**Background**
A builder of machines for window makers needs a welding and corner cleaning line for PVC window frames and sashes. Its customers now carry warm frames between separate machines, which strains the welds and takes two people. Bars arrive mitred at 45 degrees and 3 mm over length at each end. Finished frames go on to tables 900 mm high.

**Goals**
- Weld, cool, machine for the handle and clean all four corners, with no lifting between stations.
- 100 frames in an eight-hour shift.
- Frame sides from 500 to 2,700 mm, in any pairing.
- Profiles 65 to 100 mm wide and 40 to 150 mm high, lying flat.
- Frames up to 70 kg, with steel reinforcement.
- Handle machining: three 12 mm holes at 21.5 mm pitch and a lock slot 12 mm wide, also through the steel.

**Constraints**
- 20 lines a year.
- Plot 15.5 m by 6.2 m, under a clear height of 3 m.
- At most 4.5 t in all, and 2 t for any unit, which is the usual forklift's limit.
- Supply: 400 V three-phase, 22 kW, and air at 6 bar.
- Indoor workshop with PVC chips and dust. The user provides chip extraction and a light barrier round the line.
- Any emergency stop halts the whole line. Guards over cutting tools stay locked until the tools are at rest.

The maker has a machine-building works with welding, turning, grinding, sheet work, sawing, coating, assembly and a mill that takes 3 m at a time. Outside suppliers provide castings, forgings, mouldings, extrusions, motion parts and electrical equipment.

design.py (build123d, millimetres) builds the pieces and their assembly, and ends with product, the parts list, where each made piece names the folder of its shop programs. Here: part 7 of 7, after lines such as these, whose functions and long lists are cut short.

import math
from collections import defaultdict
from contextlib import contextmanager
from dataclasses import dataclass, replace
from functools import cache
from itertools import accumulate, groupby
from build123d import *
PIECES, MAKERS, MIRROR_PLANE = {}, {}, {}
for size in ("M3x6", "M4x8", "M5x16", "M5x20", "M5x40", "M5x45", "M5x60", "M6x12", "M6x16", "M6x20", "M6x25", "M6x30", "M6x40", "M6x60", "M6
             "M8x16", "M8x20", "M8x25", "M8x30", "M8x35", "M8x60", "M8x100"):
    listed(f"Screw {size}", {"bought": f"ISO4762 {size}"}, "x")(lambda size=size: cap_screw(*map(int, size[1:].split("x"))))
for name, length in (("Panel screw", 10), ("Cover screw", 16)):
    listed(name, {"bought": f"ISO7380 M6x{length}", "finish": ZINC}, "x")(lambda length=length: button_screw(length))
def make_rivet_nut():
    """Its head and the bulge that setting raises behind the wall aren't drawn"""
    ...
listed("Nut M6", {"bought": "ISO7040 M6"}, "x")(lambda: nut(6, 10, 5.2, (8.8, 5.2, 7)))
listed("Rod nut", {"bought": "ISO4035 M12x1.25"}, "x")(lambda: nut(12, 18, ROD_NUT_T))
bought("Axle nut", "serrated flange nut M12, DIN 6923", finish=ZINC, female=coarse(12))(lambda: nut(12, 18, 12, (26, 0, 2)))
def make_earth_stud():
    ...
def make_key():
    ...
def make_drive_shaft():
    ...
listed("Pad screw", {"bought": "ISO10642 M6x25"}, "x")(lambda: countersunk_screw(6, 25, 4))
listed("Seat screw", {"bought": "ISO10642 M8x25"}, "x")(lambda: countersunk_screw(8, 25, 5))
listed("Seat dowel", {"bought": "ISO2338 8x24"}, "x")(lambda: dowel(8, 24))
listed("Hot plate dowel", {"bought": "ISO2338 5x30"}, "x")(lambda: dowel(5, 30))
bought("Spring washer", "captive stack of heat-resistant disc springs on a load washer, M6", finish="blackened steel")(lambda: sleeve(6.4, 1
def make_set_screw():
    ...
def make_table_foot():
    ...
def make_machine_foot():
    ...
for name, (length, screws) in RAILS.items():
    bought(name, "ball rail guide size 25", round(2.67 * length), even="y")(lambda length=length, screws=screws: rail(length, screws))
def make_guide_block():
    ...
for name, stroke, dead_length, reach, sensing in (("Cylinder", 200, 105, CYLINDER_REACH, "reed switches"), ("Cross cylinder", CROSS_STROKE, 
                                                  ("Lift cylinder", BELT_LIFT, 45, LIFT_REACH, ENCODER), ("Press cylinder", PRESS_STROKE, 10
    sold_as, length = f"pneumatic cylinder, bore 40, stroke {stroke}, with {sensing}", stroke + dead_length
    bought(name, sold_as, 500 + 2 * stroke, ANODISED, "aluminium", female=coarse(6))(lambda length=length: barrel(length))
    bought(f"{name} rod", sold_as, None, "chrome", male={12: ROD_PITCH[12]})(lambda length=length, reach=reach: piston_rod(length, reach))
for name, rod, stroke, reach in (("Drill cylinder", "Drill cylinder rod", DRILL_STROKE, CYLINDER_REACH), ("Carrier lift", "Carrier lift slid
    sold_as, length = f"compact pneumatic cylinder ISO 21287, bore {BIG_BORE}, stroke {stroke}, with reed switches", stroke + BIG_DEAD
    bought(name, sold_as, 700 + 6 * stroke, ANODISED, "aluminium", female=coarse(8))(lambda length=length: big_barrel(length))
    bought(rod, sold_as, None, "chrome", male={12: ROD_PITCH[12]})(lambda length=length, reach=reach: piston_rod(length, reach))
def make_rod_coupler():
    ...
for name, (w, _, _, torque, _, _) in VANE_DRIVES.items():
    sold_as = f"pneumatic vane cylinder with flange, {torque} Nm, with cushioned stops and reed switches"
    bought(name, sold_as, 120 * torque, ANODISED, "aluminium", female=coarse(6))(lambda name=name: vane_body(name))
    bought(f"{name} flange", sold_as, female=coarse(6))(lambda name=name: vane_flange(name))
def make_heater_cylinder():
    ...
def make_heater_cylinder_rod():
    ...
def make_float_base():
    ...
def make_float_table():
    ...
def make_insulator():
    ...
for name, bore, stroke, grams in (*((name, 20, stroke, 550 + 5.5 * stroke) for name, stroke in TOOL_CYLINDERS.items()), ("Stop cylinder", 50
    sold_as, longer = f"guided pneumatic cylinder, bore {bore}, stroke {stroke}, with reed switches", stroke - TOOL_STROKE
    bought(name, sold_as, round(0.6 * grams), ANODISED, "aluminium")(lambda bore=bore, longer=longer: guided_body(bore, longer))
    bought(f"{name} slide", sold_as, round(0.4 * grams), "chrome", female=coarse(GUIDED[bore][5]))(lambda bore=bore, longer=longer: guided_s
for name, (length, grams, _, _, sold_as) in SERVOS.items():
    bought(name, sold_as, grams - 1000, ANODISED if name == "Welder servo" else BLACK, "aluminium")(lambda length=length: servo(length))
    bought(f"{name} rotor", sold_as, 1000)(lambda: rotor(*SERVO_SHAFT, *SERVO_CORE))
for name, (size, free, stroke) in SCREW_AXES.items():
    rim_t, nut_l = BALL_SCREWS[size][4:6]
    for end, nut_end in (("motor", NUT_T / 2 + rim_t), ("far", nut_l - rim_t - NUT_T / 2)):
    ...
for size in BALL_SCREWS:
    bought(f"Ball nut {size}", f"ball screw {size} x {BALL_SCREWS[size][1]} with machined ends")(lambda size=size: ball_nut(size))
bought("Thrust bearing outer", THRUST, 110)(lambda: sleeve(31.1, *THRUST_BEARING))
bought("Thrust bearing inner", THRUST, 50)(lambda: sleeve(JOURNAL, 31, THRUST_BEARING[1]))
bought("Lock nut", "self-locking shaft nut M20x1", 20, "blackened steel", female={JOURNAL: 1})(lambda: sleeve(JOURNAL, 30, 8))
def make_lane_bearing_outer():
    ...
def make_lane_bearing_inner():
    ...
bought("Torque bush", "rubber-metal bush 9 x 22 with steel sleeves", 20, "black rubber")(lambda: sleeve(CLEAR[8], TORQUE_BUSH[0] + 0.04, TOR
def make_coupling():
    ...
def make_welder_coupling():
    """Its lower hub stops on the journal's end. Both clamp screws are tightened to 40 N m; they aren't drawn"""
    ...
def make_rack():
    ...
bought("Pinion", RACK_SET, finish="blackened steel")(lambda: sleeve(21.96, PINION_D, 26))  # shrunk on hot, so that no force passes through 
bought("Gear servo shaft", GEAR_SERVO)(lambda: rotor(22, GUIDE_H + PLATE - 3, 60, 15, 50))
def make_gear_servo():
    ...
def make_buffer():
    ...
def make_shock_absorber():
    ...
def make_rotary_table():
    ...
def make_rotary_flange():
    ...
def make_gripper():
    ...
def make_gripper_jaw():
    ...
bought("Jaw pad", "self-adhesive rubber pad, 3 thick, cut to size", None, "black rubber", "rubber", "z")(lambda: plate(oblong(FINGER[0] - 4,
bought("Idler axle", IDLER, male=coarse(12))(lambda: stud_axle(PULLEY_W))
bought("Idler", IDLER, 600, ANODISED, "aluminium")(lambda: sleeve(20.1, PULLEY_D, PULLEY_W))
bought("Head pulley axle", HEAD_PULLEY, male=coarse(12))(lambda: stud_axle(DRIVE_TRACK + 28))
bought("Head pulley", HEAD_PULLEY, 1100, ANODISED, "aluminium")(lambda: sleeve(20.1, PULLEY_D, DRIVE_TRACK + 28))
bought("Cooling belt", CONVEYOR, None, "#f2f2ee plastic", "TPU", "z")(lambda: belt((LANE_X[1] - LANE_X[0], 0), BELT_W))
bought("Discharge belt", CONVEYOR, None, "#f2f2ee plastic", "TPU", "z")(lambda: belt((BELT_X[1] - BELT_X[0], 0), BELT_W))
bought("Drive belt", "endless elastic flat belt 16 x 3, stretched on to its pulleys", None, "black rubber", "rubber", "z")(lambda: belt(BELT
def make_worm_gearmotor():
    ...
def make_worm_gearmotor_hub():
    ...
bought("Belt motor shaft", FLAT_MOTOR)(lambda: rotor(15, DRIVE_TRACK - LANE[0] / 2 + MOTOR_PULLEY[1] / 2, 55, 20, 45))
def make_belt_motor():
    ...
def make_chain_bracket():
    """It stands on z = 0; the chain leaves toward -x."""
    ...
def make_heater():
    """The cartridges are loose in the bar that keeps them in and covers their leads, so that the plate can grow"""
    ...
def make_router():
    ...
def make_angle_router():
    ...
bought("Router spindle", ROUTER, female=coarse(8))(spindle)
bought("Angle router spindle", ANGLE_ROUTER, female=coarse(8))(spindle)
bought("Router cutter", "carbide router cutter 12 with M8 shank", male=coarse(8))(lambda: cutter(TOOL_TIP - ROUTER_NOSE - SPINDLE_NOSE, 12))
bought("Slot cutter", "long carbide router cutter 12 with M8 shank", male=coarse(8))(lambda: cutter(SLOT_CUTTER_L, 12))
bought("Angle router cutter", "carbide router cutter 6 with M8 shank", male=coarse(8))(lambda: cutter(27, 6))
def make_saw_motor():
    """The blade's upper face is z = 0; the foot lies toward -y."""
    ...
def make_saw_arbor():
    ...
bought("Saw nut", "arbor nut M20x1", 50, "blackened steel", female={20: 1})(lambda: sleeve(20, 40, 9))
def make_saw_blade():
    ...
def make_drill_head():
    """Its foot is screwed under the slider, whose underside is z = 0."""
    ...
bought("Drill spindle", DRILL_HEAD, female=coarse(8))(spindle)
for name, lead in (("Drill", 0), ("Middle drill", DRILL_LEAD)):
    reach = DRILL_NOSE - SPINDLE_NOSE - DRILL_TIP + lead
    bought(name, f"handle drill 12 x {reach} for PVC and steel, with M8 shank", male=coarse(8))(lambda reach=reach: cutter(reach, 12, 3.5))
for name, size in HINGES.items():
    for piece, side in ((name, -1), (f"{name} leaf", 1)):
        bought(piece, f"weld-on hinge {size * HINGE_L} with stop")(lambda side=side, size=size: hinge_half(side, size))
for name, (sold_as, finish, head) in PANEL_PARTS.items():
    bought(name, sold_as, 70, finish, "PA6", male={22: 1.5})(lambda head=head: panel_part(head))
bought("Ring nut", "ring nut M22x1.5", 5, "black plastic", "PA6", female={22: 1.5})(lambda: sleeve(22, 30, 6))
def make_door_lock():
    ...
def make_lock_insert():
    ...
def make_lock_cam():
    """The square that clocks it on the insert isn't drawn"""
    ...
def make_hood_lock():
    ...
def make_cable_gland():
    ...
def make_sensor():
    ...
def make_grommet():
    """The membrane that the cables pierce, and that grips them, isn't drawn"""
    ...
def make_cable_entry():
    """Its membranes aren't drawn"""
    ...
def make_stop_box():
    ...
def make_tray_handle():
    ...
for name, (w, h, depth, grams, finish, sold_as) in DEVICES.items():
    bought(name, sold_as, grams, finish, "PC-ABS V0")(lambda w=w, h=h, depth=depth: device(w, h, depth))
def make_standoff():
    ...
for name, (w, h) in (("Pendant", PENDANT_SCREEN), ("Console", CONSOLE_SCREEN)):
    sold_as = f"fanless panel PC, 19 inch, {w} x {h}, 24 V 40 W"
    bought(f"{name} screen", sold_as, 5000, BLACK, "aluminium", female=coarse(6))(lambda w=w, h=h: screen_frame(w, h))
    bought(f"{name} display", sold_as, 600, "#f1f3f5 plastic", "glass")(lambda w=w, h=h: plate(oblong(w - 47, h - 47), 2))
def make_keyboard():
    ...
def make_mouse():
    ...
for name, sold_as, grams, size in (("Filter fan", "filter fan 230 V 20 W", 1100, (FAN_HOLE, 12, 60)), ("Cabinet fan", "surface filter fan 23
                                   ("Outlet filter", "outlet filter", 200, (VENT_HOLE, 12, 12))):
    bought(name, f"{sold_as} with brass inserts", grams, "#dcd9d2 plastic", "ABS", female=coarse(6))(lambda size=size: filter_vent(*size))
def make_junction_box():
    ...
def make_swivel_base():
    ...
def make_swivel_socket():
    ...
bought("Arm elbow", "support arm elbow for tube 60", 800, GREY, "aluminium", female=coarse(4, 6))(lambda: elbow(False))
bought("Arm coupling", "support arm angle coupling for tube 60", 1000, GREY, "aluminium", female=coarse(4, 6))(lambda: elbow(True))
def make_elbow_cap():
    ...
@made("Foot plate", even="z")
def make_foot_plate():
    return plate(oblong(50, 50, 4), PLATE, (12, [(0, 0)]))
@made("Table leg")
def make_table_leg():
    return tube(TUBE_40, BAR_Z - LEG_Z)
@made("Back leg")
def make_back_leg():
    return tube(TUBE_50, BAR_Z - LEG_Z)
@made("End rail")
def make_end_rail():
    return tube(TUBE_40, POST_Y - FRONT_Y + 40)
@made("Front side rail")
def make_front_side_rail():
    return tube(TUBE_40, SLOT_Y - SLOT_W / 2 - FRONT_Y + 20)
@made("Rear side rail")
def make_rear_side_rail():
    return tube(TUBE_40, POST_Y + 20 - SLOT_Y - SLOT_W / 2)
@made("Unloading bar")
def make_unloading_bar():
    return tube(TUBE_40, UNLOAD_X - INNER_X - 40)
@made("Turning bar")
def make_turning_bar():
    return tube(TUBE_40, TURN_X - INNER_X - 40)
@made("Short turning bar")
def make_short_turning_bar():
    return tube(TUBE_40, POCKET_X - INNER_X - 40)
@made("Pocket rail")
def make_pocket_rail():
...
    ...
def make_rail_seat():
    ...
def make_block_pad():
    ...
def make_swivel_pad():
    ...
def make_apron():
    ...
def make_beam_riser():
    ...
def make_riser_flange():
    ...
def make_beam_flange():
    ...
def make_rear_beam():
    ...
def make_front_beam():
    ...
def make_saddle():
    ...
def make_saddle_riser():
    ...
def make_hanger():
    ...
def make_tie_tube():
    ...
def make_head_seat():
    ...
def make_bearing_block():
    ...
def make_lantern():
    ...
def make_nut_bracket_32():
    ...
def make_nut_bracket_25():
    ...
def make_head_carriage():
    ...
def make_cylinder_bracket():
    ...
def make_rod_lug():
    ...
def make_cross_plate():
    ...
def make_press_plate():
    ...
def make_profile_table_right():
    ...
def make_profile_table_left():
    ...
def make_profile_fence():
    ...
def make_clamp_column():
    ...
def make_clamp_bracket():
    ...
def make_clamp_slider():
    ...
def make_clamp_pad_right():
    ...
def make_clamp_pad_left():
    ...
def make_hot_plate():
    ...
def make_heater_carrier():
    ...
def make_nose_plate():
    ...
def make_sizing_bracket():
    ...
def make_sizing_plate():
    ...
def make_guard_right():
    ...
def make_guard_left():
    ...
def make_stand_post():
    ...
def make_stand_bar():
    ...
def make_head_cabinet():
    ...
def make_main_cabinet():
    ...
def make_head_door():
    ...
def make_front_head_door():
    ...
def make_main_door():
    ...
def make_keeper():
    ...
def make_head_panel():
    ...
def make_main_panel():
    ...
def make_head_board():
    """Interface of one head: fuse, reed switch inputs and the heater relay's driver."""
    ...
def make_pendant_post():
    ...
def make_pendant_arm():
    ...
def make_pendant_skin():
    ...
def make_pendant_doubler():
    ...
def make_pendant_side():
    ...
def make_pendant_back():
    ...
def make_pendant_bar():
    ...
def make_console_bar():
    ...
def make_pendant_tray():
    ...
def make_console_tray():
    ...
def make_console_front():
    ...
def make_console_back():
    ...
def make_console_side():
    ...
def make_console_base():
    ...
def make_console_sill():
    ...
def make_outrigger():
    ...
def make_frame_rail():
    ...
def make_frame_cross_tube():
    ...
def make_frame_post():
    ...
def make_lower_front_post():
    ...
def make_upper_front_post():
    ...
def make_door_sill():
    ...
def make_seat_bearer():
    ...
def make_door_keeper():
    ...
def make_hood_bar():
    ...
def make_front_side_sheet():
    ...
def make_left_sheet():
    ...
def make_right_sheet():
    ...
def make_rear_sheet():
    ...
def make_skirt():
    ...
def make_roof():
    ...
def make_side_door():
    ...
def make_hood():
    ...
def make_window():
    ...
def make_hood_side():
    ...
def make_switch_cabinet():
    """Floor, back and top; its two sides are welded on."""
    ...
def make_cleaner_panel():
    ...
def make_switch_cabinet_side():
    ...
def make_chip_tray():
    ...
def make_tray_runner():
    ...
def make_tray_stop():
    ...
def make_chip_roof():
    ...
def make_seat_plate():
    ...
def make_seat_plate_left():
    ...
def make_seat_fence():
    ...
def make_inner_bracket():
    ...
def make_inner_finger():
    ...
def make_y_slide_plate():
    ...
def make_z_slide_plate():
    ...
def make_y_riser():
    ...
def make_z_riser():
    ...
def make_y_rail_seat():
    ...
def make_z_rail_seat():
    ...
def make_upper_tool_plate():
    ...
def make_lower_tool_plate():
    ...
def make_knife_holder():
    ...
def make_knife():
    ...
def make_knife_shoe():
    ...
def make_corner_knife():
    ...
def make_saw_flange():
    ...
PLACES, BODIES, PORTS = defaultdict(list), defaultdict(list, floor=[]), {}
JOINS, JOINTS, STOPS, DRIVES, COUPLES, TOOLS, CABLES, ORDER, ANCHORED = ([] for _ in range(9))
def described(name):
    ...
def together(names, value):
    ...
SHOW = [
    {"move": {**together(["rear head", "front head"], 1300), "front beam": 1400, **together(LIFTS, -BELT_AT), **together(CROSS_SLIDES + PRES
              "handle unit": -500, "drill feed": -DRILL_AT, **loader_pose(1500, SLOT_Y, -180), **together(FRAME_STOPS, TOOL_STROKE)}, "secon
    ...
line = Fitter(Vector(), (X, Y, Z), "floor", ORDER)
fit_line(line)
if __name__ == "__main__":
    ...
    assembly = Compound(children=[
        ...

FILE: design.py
        *[place * make_portal_cheek() for place in PLACES["Portal cheek"]],  # Portal cheek
        *[place * make_portal_deck() for place in PLACES["Portal deck"]],  # Portal deck
        *[place * make_drill_bracket() for place in PLACES["Drill bracket"]],  # Drill bracket
        *[place * make_hold_down_shoe() for place in PLACES["Hold-down shoe"]],  # Hold-down shoe
        *[place * make_portal_tie() for place in PLACES["Portal tie"]],  # Portal tie
        *[place * make_valve_tray() for place in PLACES["Valve tray"]],  # Valve tray
        *[place * make_cooling_leg() for place in PLACES["Cooling leg"]],  # Cooling leg
        *[place * make_beam_leg() for place in PLACES["Beam leg"]],  # Beam leg
        *[place * make_cooling_rail() for place in PLACES["Cooling rail"]],  # Cooling rail
        *[place * make_cooling_bar() for place in PLACES["Cooling bar"]],  # Cooling bar
        *[place * make_cooling_brace() for place in PLACES["Cooling brace"]],  # Cooling brace
        *[place * make_cooling_back_brace() for place in PLACES["Cooling back brace"]],  # Cooling back brace
        *[place * make_cooling_fence_post() for place in PLACES["Cooling fence post"]],  # Cooling fence post
        *[place * make_cooling_fence() for place in PLACES["Cooling fence"]],  # Cooling fence
        *[place * make_stop_bearer() for place in PLACES["Stop bearer"]],  # Stop bearer
        *[place * make_datum_strip() for place in PLACES["Datum strip"]],  # Datum strip
        *[place * make_datum_bracket() for place in PLACES["Datum bracket"]],  # Datum bracket
        *[place * make_lever() for place in PLACES["Lever"]],  # Lever
        *[place * make_sensor_tab() for place in PLACES["Sensor tab"]],  # Sensor tab
        *[place * make_lane_clip() for place in PLACES["Lane clip"]],  # Lane clip
        *[place * make_lane_foot() for place in PLACES["Lane foot"]],  # Lane foot
        *[place * make_cooling_lane() for place in PLACES["Cooling lane"]],  # Cooling lane
        *[place * make_rear_cooling_lane() for place in PLACES["Rear cooling lane"]],  # Rear cooling lane
        *[place * make_discharge_lane_right() for place in PLACES["Discharge lane right"]],  # Discharge lane right
        *[place * make_discharge_lane_left() for place in PLACES["Discharge lane left"]],  # Discharge lane left
        *[place * make_idler_plate() for place in PLACES["Idler plate"]],  # Idler plate
        *[place * make_drive_plate() for place in PLACES["Drive plate"]],  # Drive plate
        *[place * make_discharge_end_plate() for place in PLACES["Discharge end plate"]],  # Discharge end plate
        *[place * make_drive_pulley() for place in PLACES["Drive pulley"]],  # Drive pulley
        *[place * make_motor_pulley() for place in PLACES["Motor pulley"]],  # Motor pulley
        *[place * make_torque_plate() for place in PLACES["Torque plate"]],  # Torque plate
        *[place * make_stop_plate() for place in PLACES["Stop plate"]],  # Stop plate
        *[place * make_gear_plate() for place in PLACES["Gear plate"]],  # Gear plate
        *[place * make_stop_finger() for place in PLACES["Stop finger"]],  # Stop finger
        *[place * make_motor_plate() for place in PLACES["Motor plate"]],  # Motor plate
        *[place * make_guide_foot() for place in PLACES["Guide foot"]],  # Guide foot
        *[place * make_guide_web() for place in PLACES["Guide web"]],  # Guide web
        *[place * make_guide_head() for place in PLACES["Guide head"]],  # Guide head
        *[place * make_lift_lug() for place in PLACES["Lift lug"]],  # Lift lug
        *[place * make_lift_arm() for place in PLACES["Lift arm"]],  # Lift arm
        *[place * make_base_beam() for place in PLACES["Base beam"]],  # Base beam
        *[place * make_cross_beam() for place in PLACES["Cross beam"]],  # Cross beam
        *[place * make_rear_cross_beam() for place in PLACES["Rear cross beam"]],  # Rear cross beam
        *[place * make_splayed_leg() for place in PLACES["Splayed leg"]],  # Splayed leg
        *[place * make_sole_plate() for place in PLACES["Sole plate"]],  # Sole plate
        *[place * make_base_beam_cap() for place in PLACES["Base beam cap"]],  # Base beam cap
        *[place * make_cross_beam_cap() for place in PLACES["Cross beam cap"]],  # Cross beam cap
        *[place * make_beam_cap() for place in PLACES["Beam cap"]],  # Beam cap
        *[place * make_rail_seat() for place in PLACES["Rail seat"]],  # Rail seat
        *[place * make_block_pad() for place in PLACES["Block pad"]],  # Block pad
        *[place * make_swivel_pad() for place in PLACES["Swivel pad"]],  # Swivel pad
        *[place * make_apron() for place in PLACES["Apron"]],  # Apron
        *[place * make_beam_riser() for place in PLACES["Beam riser"]],  # Beam riser
        *[place * make_riser_flange() for place in PLACES["Riser flange"]],  # Riser flange
        *[place * make_beam_flange() for place in PLACES["Beam flange"]],  # Beam flange
        *[place * make_rear_beam() for place in PLACES["Rear beam"]],  # Rear beam
        *[place * make_front_beam() for place in PLACES["Front beam"]],  # Front beam
        *[place * make_saddle() for place in PLACES["Saddle"]],  # Saddle
        *[place * make_saddle_riser() for place in PLACES["Saddle riser"]],  # Saddle riser
        *[place * make_hanger() for place in PLACES["Hanger"]],  # Hanger
        *[place * make_tie_tube() for place in PLACES["Tie tube"]],  # Tie tube
        *[place * make_head_seat() for place in PLACES["Head seat"]],  # Head seat
        *[place * make_bearing_block() for place in PLACES["Bearing block"]],  # Bearing block
        *[place * make_lantern() for place in PLACES["Lantern"]],  # Lantern
        *[place * make_nut_bracket_32() for place in PLACES["Nut bracket 32"]],  # Nut bracket 32
        *[place * make_nut_bracket_25() for place in PLACES["Nut bracket 25"]],  # Nut bracket 25
        *[place * make_head_carriage() for place in PLACES["Head carriage"]],  # Head carriage
        *[place * make_cylinder_bracket() for place in PLACES["Cylinder bracket"]],  # Cylinder bracket
        *[place * make_rod_lug() for place in PLACES["Rod lug"]],  # Rod lug
        *[place * make_cross_plate() for place in PLACES["Cross plate"]],  # Cross plate
        *[place * make_press_plate() for place in PLACES["Press plate"]],  # Press plate
        *[place * make_profile_table_right() for place in PLACES["Profile table right"]],  # Profile table right
        *[place * make_profile_table_left() for place in PLACES["Profile table left"]],  # Profile table left
        *[place * make_profile_fence() for place in PLACES["Profile fence"]],  # Profile fence
        *[place * make_clamp_column() for place in PLACES["Clamp column"]],  # Clamp column
        *[place * make_clamp_bracket() for place in PLACES["Clamp bracket"]],  # Clamp bracket
        *[place * make_clamp_slider() for place in PLACES["Clamp slider"]],  # Clamp slider
        *[place * make_clamp_pad_right() for place in PLACES["Clamp pad right"]],  # Clamp pad right
        *[place * make_clamp_pad_left() for place in PLACES["Clamp pad left"]],  # Clamp pad left
        *[place * make_hot_plate() for place in PLACES["Hot plate"]],  # Hot plate
        *[place * make_heater_carrier() for place in PLACES["Heater carrier"]],  # Heater carrier
        *[place * make_nose_plate() for place in PLACES["Nose plate"]],  # Nose plate
        *[place * make_sizing_bracket() for place in PLACES["Sizing bracket"]],  # Sizing bracket
        *[place * make_sizing_plate() for place in PLACES["Sizing plate"]],  # Sizing plate
        *[place * make_guard_right() for place in PLACES["Guard right"]],  # Guard right
        *[place * make_guard_left() for place in PLACES["Guard left"]],  # Guard left
        *[place * make_stand_post() for place in PLACES["Stand post"]],  # Stand post
        *[place * make_stand_bar() for place in PLACES["Stand bar"]],  # Stand bar
        *[place * make_head_cabinet() for place in PLACES["Head cabinet"]],  # Head cabinet
        *[place * make_main_cabinet() for place in PLACES["Main cabinet"]],  # Main cabinet
        *[place * make_head_door() for place in PLACES["Head door"]],  # Head door
        *[place * make_front_head_door() for place in PLACES["Front head door"]],  # Front head door
        *[place * make_main_door() for place in PLACES["Main door"]],  # Main door
        *[place * make_keeper() for place in PLACES["Keeper"]],  # Keeper
        *[place * make_head_panel() for place in PLACES["Head panel"]],  # Head panel
        *[place * make_main_panel() for place in PLACES["Main panel"]],  # Main panel
        *[place * make_head_board() for place in PLACES["Head board"]],  # Head board
        *[place * make_pendant_post() for place in PLACES["Pendant post"]],  # Pendant post
        *[place * make_pendant_arm() for place in PLACES["Pendant arm"]],  # Pendant arm
        *[place * make_pendant_skin() for place in PLACES["Pendant skin"]],  # Pendant skin
        *[place * make_pendant_side() for place in PLACES["Pendant side"]],  # Pendant side
        *[place * make_pendant_back() for place in PLACES["Pendant back"]],  # Pendant back
        *[place * make_pendant_bar() for place in PLACES["Pendant bar"]],  # Pendant bar
        *[place * make_pendant_doubler() for place in PLACES["Pendant doubler"]],  # Pendant doubler
        *[place * make_console_bar() for place in PLACES["Console bar"]],  # Console bar
        *[place * make_pendant_tray() for place in PLACES["Pendant tray"]],  # Pendant tray
        *[place * make_console_tray() for place in PLACES["Console tray"]],  # Console tray
        *[place * make_console_front() for place in PLACES["Console front"]],  # Console front
        *[place * make_console_back() for place in PLACES["Console back"]],  # Console back
        *[place * make_console_side() for place in PLACES["Console side"]],  # Console side
        *[place * make_console_base() for place in PLACES["Console base"]],  # Console base
        *[place * make_console_sill() for place in PLACES["Console sill"]],  # Console sill
        *[place * make_outrigger() for place in PLACES["Outrigger"]],  # Outrigger
        *[place * make_frame_rail() for place in PLACES["Frame rail"]],  # Frame rail
        *[place * make_frame_cross_tube() for place in PLACES["Frame cross tube"]],  # Frame cross tube
        *[place * make_frame_post() for place in PLACES["Frame post"]],  # Frame post
        *[place * make_lower_front_post() for place in PLACES["Lower front post"]],  # Lower front post
        *[place * make_upper_front_post() for place in PLACES["Upper front post"]],  # Upper front post
        *[place * make_door_sill() for place in PLACES["Door sill"]],  # Door sill
        *[place * make_seat_bearer() for place in PLACES["Seat bearer"]],  # Seat bearer
        *[place * make_door_keeper() for place in PLACES["Door keeper"]],  # Door keeper
        *[place * make_hood_bar() for place in PLACES["Hood bar"]],  # Hood bar
        *[place * make_front_side_sheet() for place in PLACES["Front side sheet"]],  # Front side sheet
        *[place * make_left_sheet() for place in PLACES["Left sheet"]],  # Left sheet
        *[place * make_right_sheet() for place in PLACES["Right sheet"]],  # Right sheet
        *[place * make_rear_sheet() for place in PLACES["Rear sheet"]],  # Rear sheet
        *[place * make_skirt() for place in PLACES["Skirt"]],  # Skirt
        *[place * make_roof() for place in PLACES["Roof"]],  # Roof
        *[place * make_side_door() for place in PLACES["Side door"]],  # Side door
        *[place * make_hood() for place in PLACES["Hood"]],  # Hood
        *[place * make_window() for place in PLACES["Window"]],  # Window
        *[place * make_hood_side() for place in PLACES["Hood side"]],  # Hood side
        *[place * make_switch_cabinet() for place in PLACES["Switch cabinet"]],  # Switch cabinet
        *[place * make_switch_cabinet_side() for place in PLACES["Switch cabinet side"]],  # Switch cabinet side
        *[place * make_cleaner_panel() for place in PLACES["Cleaner panel"]],  # Cleaner panel
        *[place * make_chip_tray() for place in PLACES["Chip tray"]],  # Chip tray
        *[place * make_tray_runner() for place in PLACES["Tray runner"]],  # Tray runner
        *[place * make_tray_stop() for place in PLACES["Tray stop"]],  # Tray stop
        *[place * make_chip_roof() for place in PLACES["Chip roof"]],  # Chip roof
        *[place * make_seat_plate() for place in PLACES["Seat plate"]],  # Seat plate
        *[place * make_seat_plate_left() for place in PLACES["Seat plate left"]],  # Seat plate left
        *[place * make_seat_fence() for place in PLACES["Seat fence"]],  # Seat fence
        *[place * make_inner_bracket() for place in PLACES["Inner bracket"]],  # Inner bracket
        *[place * make_inner_finger() for place in PLACES["Inner finger"]],  # Inner finger
        *[place * make_y_slide_plate() for place in PLACES["Y slide plate"]],  # Y slide plate
        *[place * make_z_slide_plate() for place in PLACES["Z slide plate"]],  # Z slide plate
        *[place * make_y_riser() for place in PLACES["Y riser"]],  # Y riser
        *[place * make_z_riser() for place in PLACES["Z riser"]],  # Z riser
        *[place * make_y_rail_seat() for place in PLACES["Y rail seat"]],  # Y rail seat
        *[place * make_z_rail_seat() for place in PLACES["Z rail seat"]],  # Z rail seat
        *[place * make_upper_tool_plate() for place in PLACES["Upper tool plate"]],  # Upper tool plate
        *[place * make_lower_tool_plate() for place in PLACES["Lower tool plate"]],  # Lower tool plate
        *[place * make_knife_holder() for place in PLACES["Knife holder"]],  # Knife holder
        *[place * make_knife() for place in PLACES["Knife"]],  # Knife
        *[place * make_knife_shoe() for place in PLACES["Knife shoe"]],  # Knife shoe
        *[place * make_corner_knife() for place in PLACES["Corner knife"]],  # Corner knife
        *[place * make_saw_flange() for place in PLACES["Saw flange"]],  # Saw flange
        *[place * MAKERS["Screw M3x6"]() for place in PLACES["Screw M3x6"]],  # Screw M3x6
        *[place * MAKERS["Screw M4x8"]() for place in PLACES["Screw M4x8"]],  # Screw M4x8
        *[place * MAKERS["Screw M5x16"]() for place in PLACES["Screw M5x16"]],  # Screw M5x16
        *[place * MAKERS["Screw M5x20"]() for place in PLACES["Screw M5x20"]],  # Screw M5x20
        *[place * MAKERS["Screw M5x40"]() for place in PLACES["Screw M5x40"]],  # Screw M5x40
        *[place * MAKERS["Screw M5x45"]() for place in PLACES["Screw M5x45"]],  # Screw M5x45
        *[place * MAKERS["Screw M5x60"]() for place in PLACES["Screw M5x60"]],  # Screw M5x60
        *[place * MAKERS["Screw M6x12"]() for place in PLACES["Screw M6x12"]],  # Screw M6x12
        *[place * MAKERS["Screw M6x16"]() for place in PLACES["Screw M6x16"]],  # Screw M6x16
        *[place * MAKERS["Screw M6x20"]() for place in PLACES["Screw M6x20"]],  # Screw M6x20
        *[place * MAKERS["Screw M6x25"]() for place in PLACES["Screw M6x25"]],  # Screw M6x25
        *[place * MAKERS["Screw M6x30"]() for place in PLACES["Screw M6x30"]],  # Screw M6x30
        *[place * MAKERS["Screw M6x40"]() for place in PLACES["Screw M6x40"]],  # Screw M6x40
        *[place * MAKERS["Screw M6x60"]() for place in PLACES["Screw M6x60"]],  # Screw M6x60
        *[place * MAKERS["Screw M6x80"]() for place in PLACES["Screw M6x80"]],  # Screw M6x80
        *[place * MAKERS["Screw M6x100"]() for place in PLACES["Screw M6x100"]],  # Screw M6x100
        *[place * MAKERS["Screw M8x16"]() for place in PLACES["Screw M8x16"]],  # Screw M8x16
        *[place * MAKERS["Screw M8x20"]() for place in PLACES["Screw M8x20"]],  # Screw M8x20
        *[place * MAKERS["Screw M8x25"]() for place in PLACES["Screw M8x25"]],  # Screw M8x25
        *[place * MAKERS["Screw M8x30"]() for place in PLACES["Screw M8x30"]],  # Screw M8x30
        *[place * MAKERS["Screw M8x35"]() for place in PLACES["Screw M8x35"]],  # Screw M8x35
        *[place * MAKERS["Screw M8x60"]() for place in PLACES["Screw M8x60"]],  # Screw M8x60
        *[place * MAKERS["Screw M8x100"]() for place in PLACES["Screw M8x100"]],  # Screw M8x100
        *[place * MAKERS["Panel screw"]() for place in PLACES["Panel screw"]],  # Panel screw
        *[place * MAKERS["Cover screw"]() for place in PLACES["Cover screw"]],  # Cover screw
        *[place * make_rivet_nut() for place in PLACES["Rivet nut"]],  # Rivet nut
        *[place * MAKERS["Nut M6"]() for place in PLACES["Nut M6"]],  # Nut M6
        *[place * MAKERS["Rod nut"]() for place in PLACES["Rod nut"]],  # Rod nut
        *[place * MAKERS["Axle nut"]() for place in PLACES["Axle nut"]],  # Axle nut
        *[place * make_earth_stud() for place in PLACES["Earth stud"]],  # Earth stud
        *[place * make_key() for place in PLACES["Key"]],  # Key
        *[place * make_drive_shaft() for place in PLACES["Drive shaft"]],  # Drive shaft
        *[place * MAKERS["Pad screw"]() for place in PLACES["Pad screw"]],  # Pad screw
        *[place * MAKERS["Seat screw"]() for place in PLACES["Seat screw"]],  # Seat screw
        *[place * MAKERS["Seat dowel"]() for place in PLACES["Seat dowel"]],  # Seat dowel
        *[place * MAKERS["Hot plate dowel"]() for place in PLACES["Hot plate dowel"]],  # Hot plate dowel
        *[place * MAKERS["Spring washer"]() for place in PLACES["Spring washer"]],  # Spring washer
        *[place * make_set_screw() for place in PLACES["Set screw"]],  # Set screw
        *[place * make_table_foot() for place in PLACES["Table foot"]],  # Table foot
        *[place * make_machine_foot() for place in PLACES["Machine foot"]],  # Machine foot
        *[place * MAKERS["Long rail"]() for place in PLACES["Long rail"]],  # Long rail
        *[place * MAKERS["Carrier rail"]() for place in PLACES["Carrier rail"]],  # Carrier rail
        *[place * MAKERS["Cross rail"]() for place in PLACES["Cross rail"]],  # Cross rail
        *[place * MAKERS["Clamp rail"]() for place in PLACES["Clamp rail"]],  # Clamp rail
        *[place * MAKERS["Heater rail"]() for place in PLACES["Heater rail"]],  # Heater rail
        *[place * MAKERS["Lift rail"]() for place in PLACES["Lift rail"]],  # Lift rail
        *[place * MAKERS["Belt rail"]() for place in PLACES["Belt rail"]],  # Belt rail
        *[place * MAKERS["Cleaner Y rail"]() for place in PLACES["Cleaner Y rail"]],  # Cleaner Y rail
        *[place * MAKERS["Cleaner Z rail"]() for place in PLACES["Cleaner Z rail"]],  # Cleaner Z rail
        *[place * make_guide_block() for place in PLACES["Guide block"]],  # Guide block
        *[place * MAKERS["Cylinder"]() for place in PLACES["Cylinder"]],  # Cylinder
        *[place * MAKERS["Cylinder rod"]() for place in PLACES["Cylinder rod"]],  # Cylinder rod
        *[place * MAKERS["Cross cylinder"]() for place in PLACES["Cross cylinder"]],  # Cross cylinder
        *[place * MAKERS["Cross cylinder rod"]() for place in PLACES["Cross cylinder rod"]],  # Cross cylinder rod
        *[place * MAKERS["Lift cylinder"]() for place in PLACES["Lift cylinder"]],  # Lift cylinder
        *[place * MAKERS["Lift cylinder rod"]() for place in PLACES["Lift cylinder rod"]],  # Lift cylinder rod
        *[place * MAKERS["Press cylinder"]() for place in PLACES["Press cylinder"]],  # Press cylinder
        *[place * MAKERS["Press cylinder rod"]() for place in PLACES["Press cylinder rod"]],  # Press cylinder rod
        *[place * MAKERS["Drill cylinder"]() for place in PLACES["Drill cylinder"]],  # Drill cylinder
        *[place * MAKERS["Drill cylinder rod"]() for place in PLACES["Drill cylinder rod"]],  # Drill cylinder rod
        *[place * MAKERS["Carrier lift"]() for place in PLACES["Carrier lift"]],  # Carrier lift
        *[place * MAKERS["Carrier lift slide"]() for place in PLACES["Carrier lift slide"]],  # Carrier lift slide
        *[place * make_rod_coupler() for place in PLACES["Rod coupler"]],  # Rod coupler
        *[place * MAKERS["Sizing drive"]() for place in PLACES["Sizing drive"]],  # Sizing drive
        *[place * MAKERS["Sizing drive flange"]() for place in PLACES["Sizing drive flange"]],  # Sizing drive flange
        *[place * MAKERS["Lever drive"]() for place in PLACES["Lever drive"]],  # Lever drive
        *[place * MAKERS["Lever drive flange"]() for place in PLACES["Lever drive flange"]],  # Lever drive flange
        *[place * make_heater_cylinder() for place in PLACES["Heater cylinder"]],  # Heater cylinder
        *[place * make_heater_cylinder_rod() for place in PLACES["Heater cylinder rod"]],  # Heater cylinder rod
        *[place * make_float_base() for place in PLACES["Float base"]],  # Float base
        *[place * make_float_table() for place in PLACES["Float table"]],  # Float table
        *[place * make_insulator() for place in PLACES["Insulator"]],  # Insulator
        *[place * MAKERS["Tool cylinder"]() for place in PLACES["Tool cylinder"]],  # Tool cylinder
        *[place * MAKERS["Tool cylinder slide"]() for place in PLACES["Tool cylinder slide"]],  # Tool cylinder slide
        *[place * MAKERS["Long tool cylinder"]() for place in PLACES["Long tool cylinder"]],  # Long tool cylinder
        *[place * MAKERS["Long tool cylinder slide"]() for place in PLACES["Long tool cylinder slide"]],  # Long tool cylinder slide
        *[place * MAKERS["Stop cylinder"]() for place in PLACES["Stop cylinder"]],  # Stop cylinder
        *[place * MAKERS["Stop cylinder slide"]() for place in PLACES["Stop cylinder slide"]],  # Stop cylinder slide
        *[place * MAKERS["Welder servo"]() for place in PLACES["Welder servo"]],  # Welder servo
        *[place * MAKERS["Welder servo rotor"]() for place in PLACES["Welder servo rotor"]],  # Welder servo rotor
        *[place * MAKERS["Cleaner servo"]() for place in PLACES["Cleaner servo"]],  # Cleaner servo
        *[place * MAKERS["Cleaner servo rotor"]() for place in PLACES["Cleaner servo rotor"]],  # Cleaner servo rotor
        *[place * MAKERS["Braked servo"]() for place in PLACES["Braked servo"]],  # Braked servo
        *[place * MAKERS["Braked servo rotor"]() for place in PLACES["Braked servo rotor"]],  # Braked servo rotor
        *[place * MAKERS["Long ball screw motor buffer"]() for place in PLACES["Long ball screw motor buffer"]],  # Long ball screw motor buffer
        *[place * MAKERS["Long ball screw far buffer"]() for place in PLACES["Long ball screw far buffer"]],  # Long ball screw far buffer
        *[place * MAKERS["Long ball screw"]() for place in PLACES["Long ball screw"]],  # Long ball screw
        *[place * MAKERS["Cleaner Y ball screw motor buffer"]() for place in PLACES["Cleaner Y ball screw motor buffer"]],  # Cleaner Y ball screw motor buffer

        *[place * MAKERS["Cleaner Y ball screw far buffer"]() for place in PLACES["Cleaner Y ball screw far buffer"]],  # Cleaner Y ball screw far buffer
        *[place * MAKERS["Cleaner Y ball screw"]() for place in PLACES["Cleaner Y ball screw"]],  # Cleaner Y ball screw
        *[place * MAKERS["Cleaner Z ball screw motor buffer"]() for place in PLACES["Cleaner Z ball screw motor buffer"]],  # Cleaner Z ball screw motor buffer
        *[place * MAKERS["Cleaner Z ball screw far buffer"]() for place in PLACES["Cleaner Z ball screw far buffer"]],  # Cleaner Z ball screw far buffer
        *[place * MAKERS["Cleaner Z ball screw"]() for place in PLACES["Cleaner Z ball screw"]],  # Cleaner Z ball screw
        *[place * MAKERS["Ball nut 32"]() for place in PLACES["Ball nut 32"]],  # Ball nut 32
        *[place * MAKERS["Ball nut 25"]() for place in PLACES["Ball nut 25"]],  # Ball nut 25
        *[place * MAKERS["Thrust bearing outer"]() for place in PLACES["Thrust bearing outer"]],  # Thrust bearing outer
        *[place * MAKERS["Thrust bearing inner"]() for place in PLACES["Thrust bearing inner"]],  # Thrust bearing inner
        *[place * MAKERS["Lock nut"]() for place in PLACES["Lock nut"]],  # Lock nut
        *[place * make_lane_bearing_outer() for place in PLACES["Lane bearing outer"]],  # Lane bearing outer
        *[place * make_lane_bearing_inner() for place in PLACES["Lane bearing inner"]],  # Lane bearing inner
        *[place * MAKERS["Torque bush"]() for place in PLACES["Torque bush"]],  # Torque bush
        *[place * make_coupling() for place in PLACES["Coupling"]],  # Coupling
        *[place * make_welder_coupling() for place in PLACES["Welder coupling"]],  # Welder coupling
        *[place * make_rack() for place in PLACES["Rack"]],  # Rack
        *[place * MAKERS["Pinion"]() for place in PLACES["Pinion"]],  # Pinion
        *[place * MAKERS["Gear servo shaft"]() for place in PLACES["Gear servo shaft"]],  # Gear servo shaft
        *[place * make_gear_servo() for place in PLACES["Gear servo"]],  # Gear servo
        *[place * make_buffer() for place in PLACES["Buffer"]],  # Buffer
        *[place * make_shock_absorber() for place in PLACES["Shock absorber"]],  # Shock absorber
        *[place * make_rotary_table() for place in PLACES["Rotary table"]],  # Rotary table
        *[place * make_rotary_flange() for place in PLACES["Rotary flange"]],  # Rotary flange
        *[place * make_gripper() for place in PLACES["Gripper"]],  # Gripper
        *[place * make_gripper_jaw() for place in PLACES["Gripper jaw"]],  # Gripper jaw
        *[place * MAKERS["Jaw pad"]() for place in PLACES["Jaw pad"]],  # Jaw pad
        *[place * MAKERS["Idler axle"]() for place in PLACES["Idler axle"]],  # Idler axle
        *[place * MAKERS["Idler"]() for place in PLACES["Idler"]],  # Idler
        *[place * MAKERS["Head pulley axle"]() for place in PLACES["Head pulley axle"]],  # Head pulley axle
        *[place * MAKERS["Head pulley"]() for place in PLACES["Head pulley"]],  # Head pulley
        *[place * MAKERS["Cooling belt"]() for place in PLACES["Cooling belt"]],  # Cooling belt
        *[place * MAKERS["Discharge belt"]() for place in PLACES["Discharge belt"]],  # Discharge belt
        *[place * MAKERS["Drive belt"]() for place in PLACES["Drive belt"]],  # Drive belt
        *[place * make_worm_gearmotor() for place in PLACES["Worm gearmotor"]],  # Worm gearmotor
        *[place * make_worm_gearmotor_hub() for place in PLACES["Worm gearmotor hub"]],  # Worm gearmotor hub
        *[place * MAKERS["Belt motor shaft"]() for place in PLACES["Belt motor shaft"]],  # Belt motor shaft
        *[place * make_belt_motor() for place in PLACES["Belt motor"]],  # Belt motor
        *[place * make_chain_bracket() for place in PLACES["Chain bracket"]],  # Chain bracket
        *[place * make_heater() for place in PLACES["Heater"]],  # Heater
        *[place * make_router() for place in PLACES["Router"]],  # Router
        *[place * make_angle_router() for place in PLACES["Angle router"]],  # Angle router
        *[place * MAKERS["Router spindle"]() for place in PLACES["Router spindle"]],  # Router spindle
        *[place * MAKERS["Angle router spindle"]() for place in PLACES["Angle router spindle"]],  # Angle router spindle
        *[place * MAKERS["Router cutter"]() for place in PLACES["Router cutter"]],  # Router cutter
        *[place * MAKERS["Slot cutter"]() for place in PLACES["Slot cutter"]],  # Slot cutter
        *[place * MAKERS["Angle router cutter"]() for place in PLACES["Angle router cutter"]],  # Angle router cutter
        *[place * make_saw_motor() for place in PLACES["Saw motor"]],  # Saw motor
        *[place * make_saw_arbor() for place in PLACES["Saw arbor"]],  # Saw arbor
        *[place * MAKERS["Saw nut"]() for place in PLACES["Saw nut"]],  # Saw nut
        *[place * make_saw_blade() for place in PLACES["Saw blade"]],  # Saw blade
        *[place * make_drill_head() for place in PLACES["Drill head"]],  # Drill head
        *[place * MAKERS["Drill spindle"]() for place in PLACES["Drill spindle"]],  # Drill spindle
        *[place * MAKERS["Drill"]() for place in PLACES["Drill"]],  # Drill
        *[place * MAKERS["Middle drill"]() for place in PLACES["Middle drill"]],  # Middle drill
        *[place * MAKERS["Hinge"]() for place in PLACES["Hinge"]],  # Hinge
        *[place * MAKERS["Hinge leaf"]() for place in PLACES["Hinge leaf"]],  # Hinge leaf
        *[place * MAKERS["Heavy hinge"]() for place in PLACES["Heavy hinge"]],  # Heavy hinge
        *[place * MAKERS["Heavy hinge leaf"]() for place in PLACES["Heavy hinge leaf"]],  # Heavy hinge leaf
        *[place * MAKERS["Green button"]() for place in PLACES["Green button"]],  # Green button
        *[place * MAKERS["Yellow button"]() for place in PLACES["Yellow button"]],  # Yellow button
        *[place * MAKERS["Blue button"]() for place in PLACES["Blue button"]],  # Blue button
        *[place * MAKERS["Orange button"]() for place in PLACES["Orange button"]],  # Orange button
        *[place * MAKERS["Emergency stop"]() for place in PLACES["Emergency stop"]],  # Emergency stop
        *[place * MAKERS["Main switch"]() for place in PLACES["Main switch"]],  # Main switch
        *[place * MAKERS["Signal lamp"]() for place in PLACES["Signal lamp"]],  # Signal lamp
        *[place * MAKERS["Aerial"]() for place in PLACES["Aerial"]],  # Aerial
        *[place * MAKERS["Ring nut"]() for place in PLACES["Ring nut"]],  # Ring nut
        *[place * make_door_lock() for place in PLACES["Door lock"]],  # Door lock
        *[place * make_lock_insert() for place in PLACES["Lock insert"]],  # Lock insert
        *[place * make_lock_cam() for place in PLACES["Lock cam"]],  # Lock cam
        *[place * make_hood_lock() for place in PLACES["Hood lock"]],  # Hood lock
        *[place * make_cable_gland() for place in PLACES["Cable gland"]],  # Cable gland
        *[place * make_sensor() for place in PLACES["Sensor"]],  # Sensor
        *[place * make_grommet() for place in PLACES["Grommet"]],  # Grommet
        *[place * make_cable_entry() for place in PLACES["Cable entry"]],  # Cable entry
        *[place * make_stop_box() for place in PLACES["Stop box"]],  # Stop box
        *[place * make_tray_handle() for place in PLACES["Tray handle"]],  # Tray handle
        *[place * MAKERS["Valve island"]() for place in PLACES["Valve island"]],  # Valve island
        *[place * MAKERS["Terminal rack"]() for place in PLACES["Terminal rack"]],  # Terminal rack
        *[place * MAKERS["Heater controller"]() for place in PLACES["Heater controller"]],  # Heater controller
        *[place * MAKERS["Servo drive"]() for place in PLACES["Servo drive"]],  # Servo drive
        *[place * MAKERS["Inverter"]() for place in PLACES["Inverter"]],  # Inverter
        *[place * MAKERS["Small inverter"]() for place in PLACES["Small inverter"]],  # Small inverter
        *[place * MAKERS["Power supply"]() for place in PLACES["Power supply"]],  # Power supply
        *[place * MAKERS["Breaker"]() for place in PLACES["Breaker"]],  # Breaker
        *[place * MAKERS["Safety relay"]() for place in PLACES["Safety relay"]],  # Safety relay
        *[place * MAKERS["Standstill monitor"]() for place in PLACES["Standstill monitor"]],  # Standstill monitor
        *[place * MAKERS["Controller"]() for place in PLACES["Controller"]],  # Controller
        *[place * MAKERS["Air unit"]() for place in PLACES["Air unit"]],  # Air unit
        *[place * MAKERS["Lubricator"]() for place in PLACES["Lubricator"]],  # Lubricator
        *[place * make_standoff() for place in PLACES["Standoff"]],  # Standoff
        *[place * MAKERS["Pendant screen"]() for place in PLACES["Pendant screen"]],  # Pendant screen
        *[place * MAKERS["Pendant display"]() for place in PLACES["Pendant display"]],  # Pendant display
        *[place * MAKERS["Console screen"]() for place in PLACES["Console screen"]],  # Console screen
        *[place * MAKERS["Console display"]() for place in PLACES["Console display"]],  # Console display
        *[place * make_keyboard() for place in PLACES["Keyboard"]],  # Keyboard
        *[place * make_mouse() for place in PLACES["Mouse"]],  # Mouse
        *[place * MAKERS["Filter fan"]() for place in PLACES["Filter fan"]],  # Filter fan
        *[place * MAKERS["Cabinet fan"]() for place in PLACES["Cabinet fan"]],  # Cabinet fan
        *[place * MAKERS["Outlet filter"]() for place in PLACES["Outlet filter"]],  # Outlet filter
        *[place * make_junction_box() for place in PLACES["Junction box"]],  # Junction box
        *[place * make_swivel_base() for place in PLACES["Swivel base"]],  # Swivel base
        *[place * make_swivel_socket() for place in PLACES["Swivel socket"]],  # Swivel socket
        *[place * MAKERS["Arm elbow"]() for place in PLACES["Arm elbow"]],  # Arm elbow
        *[place * MAKERS["Arm coupling"]() for place in PLACES["Arm coupling"]],  # Arm coupling
        *[place * make_elbow_cap() for place in PLACES["Elbow cap"]],  # Elbow cap
    ])

    product = {
        "name": "PVC window welding and corner cleaning line",
        "yearly": 20,
        "pieces": {name: described(name) for name in PLACES},
        "bodies": BODIES, "joins": JOINS, "joints": JOINTS, "stops": STOPS, "couples": COUPLES, "drives": DRIVES, "tools": TOOLS, "order": ORDER, "show": SHOW,
        "stands": False, "mounted": ANCHORED,
        "carries": [{"on": ["Cooling lane-1", "Cooling lane-2", "Cooling lane-3", "Rear cooling lane-1"], "newtons": 800}],
        # Welder: 400 V 3N~ 32 A, earth and 6 bar enter at the junction box and pass the main switch, breaker and air unit in the main cabinet.
        #   230 V, one to a phase: three servo drives (6 A each), one hybrid cable for power and encoder to each head servo and to the base servo.
        #   230 V over three phases: a fused heater controller in each head (16 A), and one cable with earth and thermocouple to its 2000 W heater (8.7 A).
        #   400 V: two inverters (0.75 kW each), one cable to each belt motor. The most loaded phase carries 25 A.
        #   24 V 10 A from the power supply: each head's board and valve island (reed switches come back with the hoses), lamp, panel PC and buttons.
        #   Power, bus and air reach the front beam through the base's chain, and each moving head through its beam's chain.
        #   230 V: the main cabinet's filter fan.
        # Cleaner and tables: 400 V 3N~ 32 A, earth and 6 bar enter at the rear grommet, rise into the switch cabinet, and pass its door's main switch, the breaker and the air unit.
        #   230 V: eleven servo drives (6 A each, with brake outputs) for upper and lower Y and Z, the handle unit, and each carrier's travel, shoulder and swivel; two fans, one in and one out.
        #   400 V: three inverters of 2.2 kW for the saw, the cleaner's routers and the drill head, and two of 0.75 kW for the slot router and the cooling belts.
        #   The routers' and drill head's leads come in one bundle with their valve island's, and are drawn from that island
        #   24 V 10 A: controller, Z and saw brakes, hood lock, five valve islands, lamp, lubricator and console. The lubricator's lines are left out
        # One cable from the switch cabinet to the welder's junction box carries the fieldbus and both channels of the stop circuit; they go on with the mains to the main cabinet.
        # Each cabinet and the cleaner's frame has an earth stud, and each door and the hood a strap to it.
        # Any of the three emergency stops opens both safety relays, which take the torque off all drives, drop the contactors and vent the air; the saw's spring brake then stops it.
        # The hood lock holds without power, and is released only when both standstill monitors, on the saw's and the cleaner's routers' inverters, find them at rest.
        # Its contacts open the cleaner's relay.
        # The stops' and buttons' leads are drawn to their screen, where they join its one cable to the cabinet
        # The light barrier round the line belongs to the site, and is wired to the same relays
        "cables": CABLES,
        "tolerances": {"together": [[seat, "Seat bearer"] for seat in ("Seat plate", "Seat plate left")]},
        "spec": {"grams": 3690000, "volts": 400, "watts": 22000, "hot": together([f"Hot plate-{k}" for k in range(1, 5)], 250)},
    }
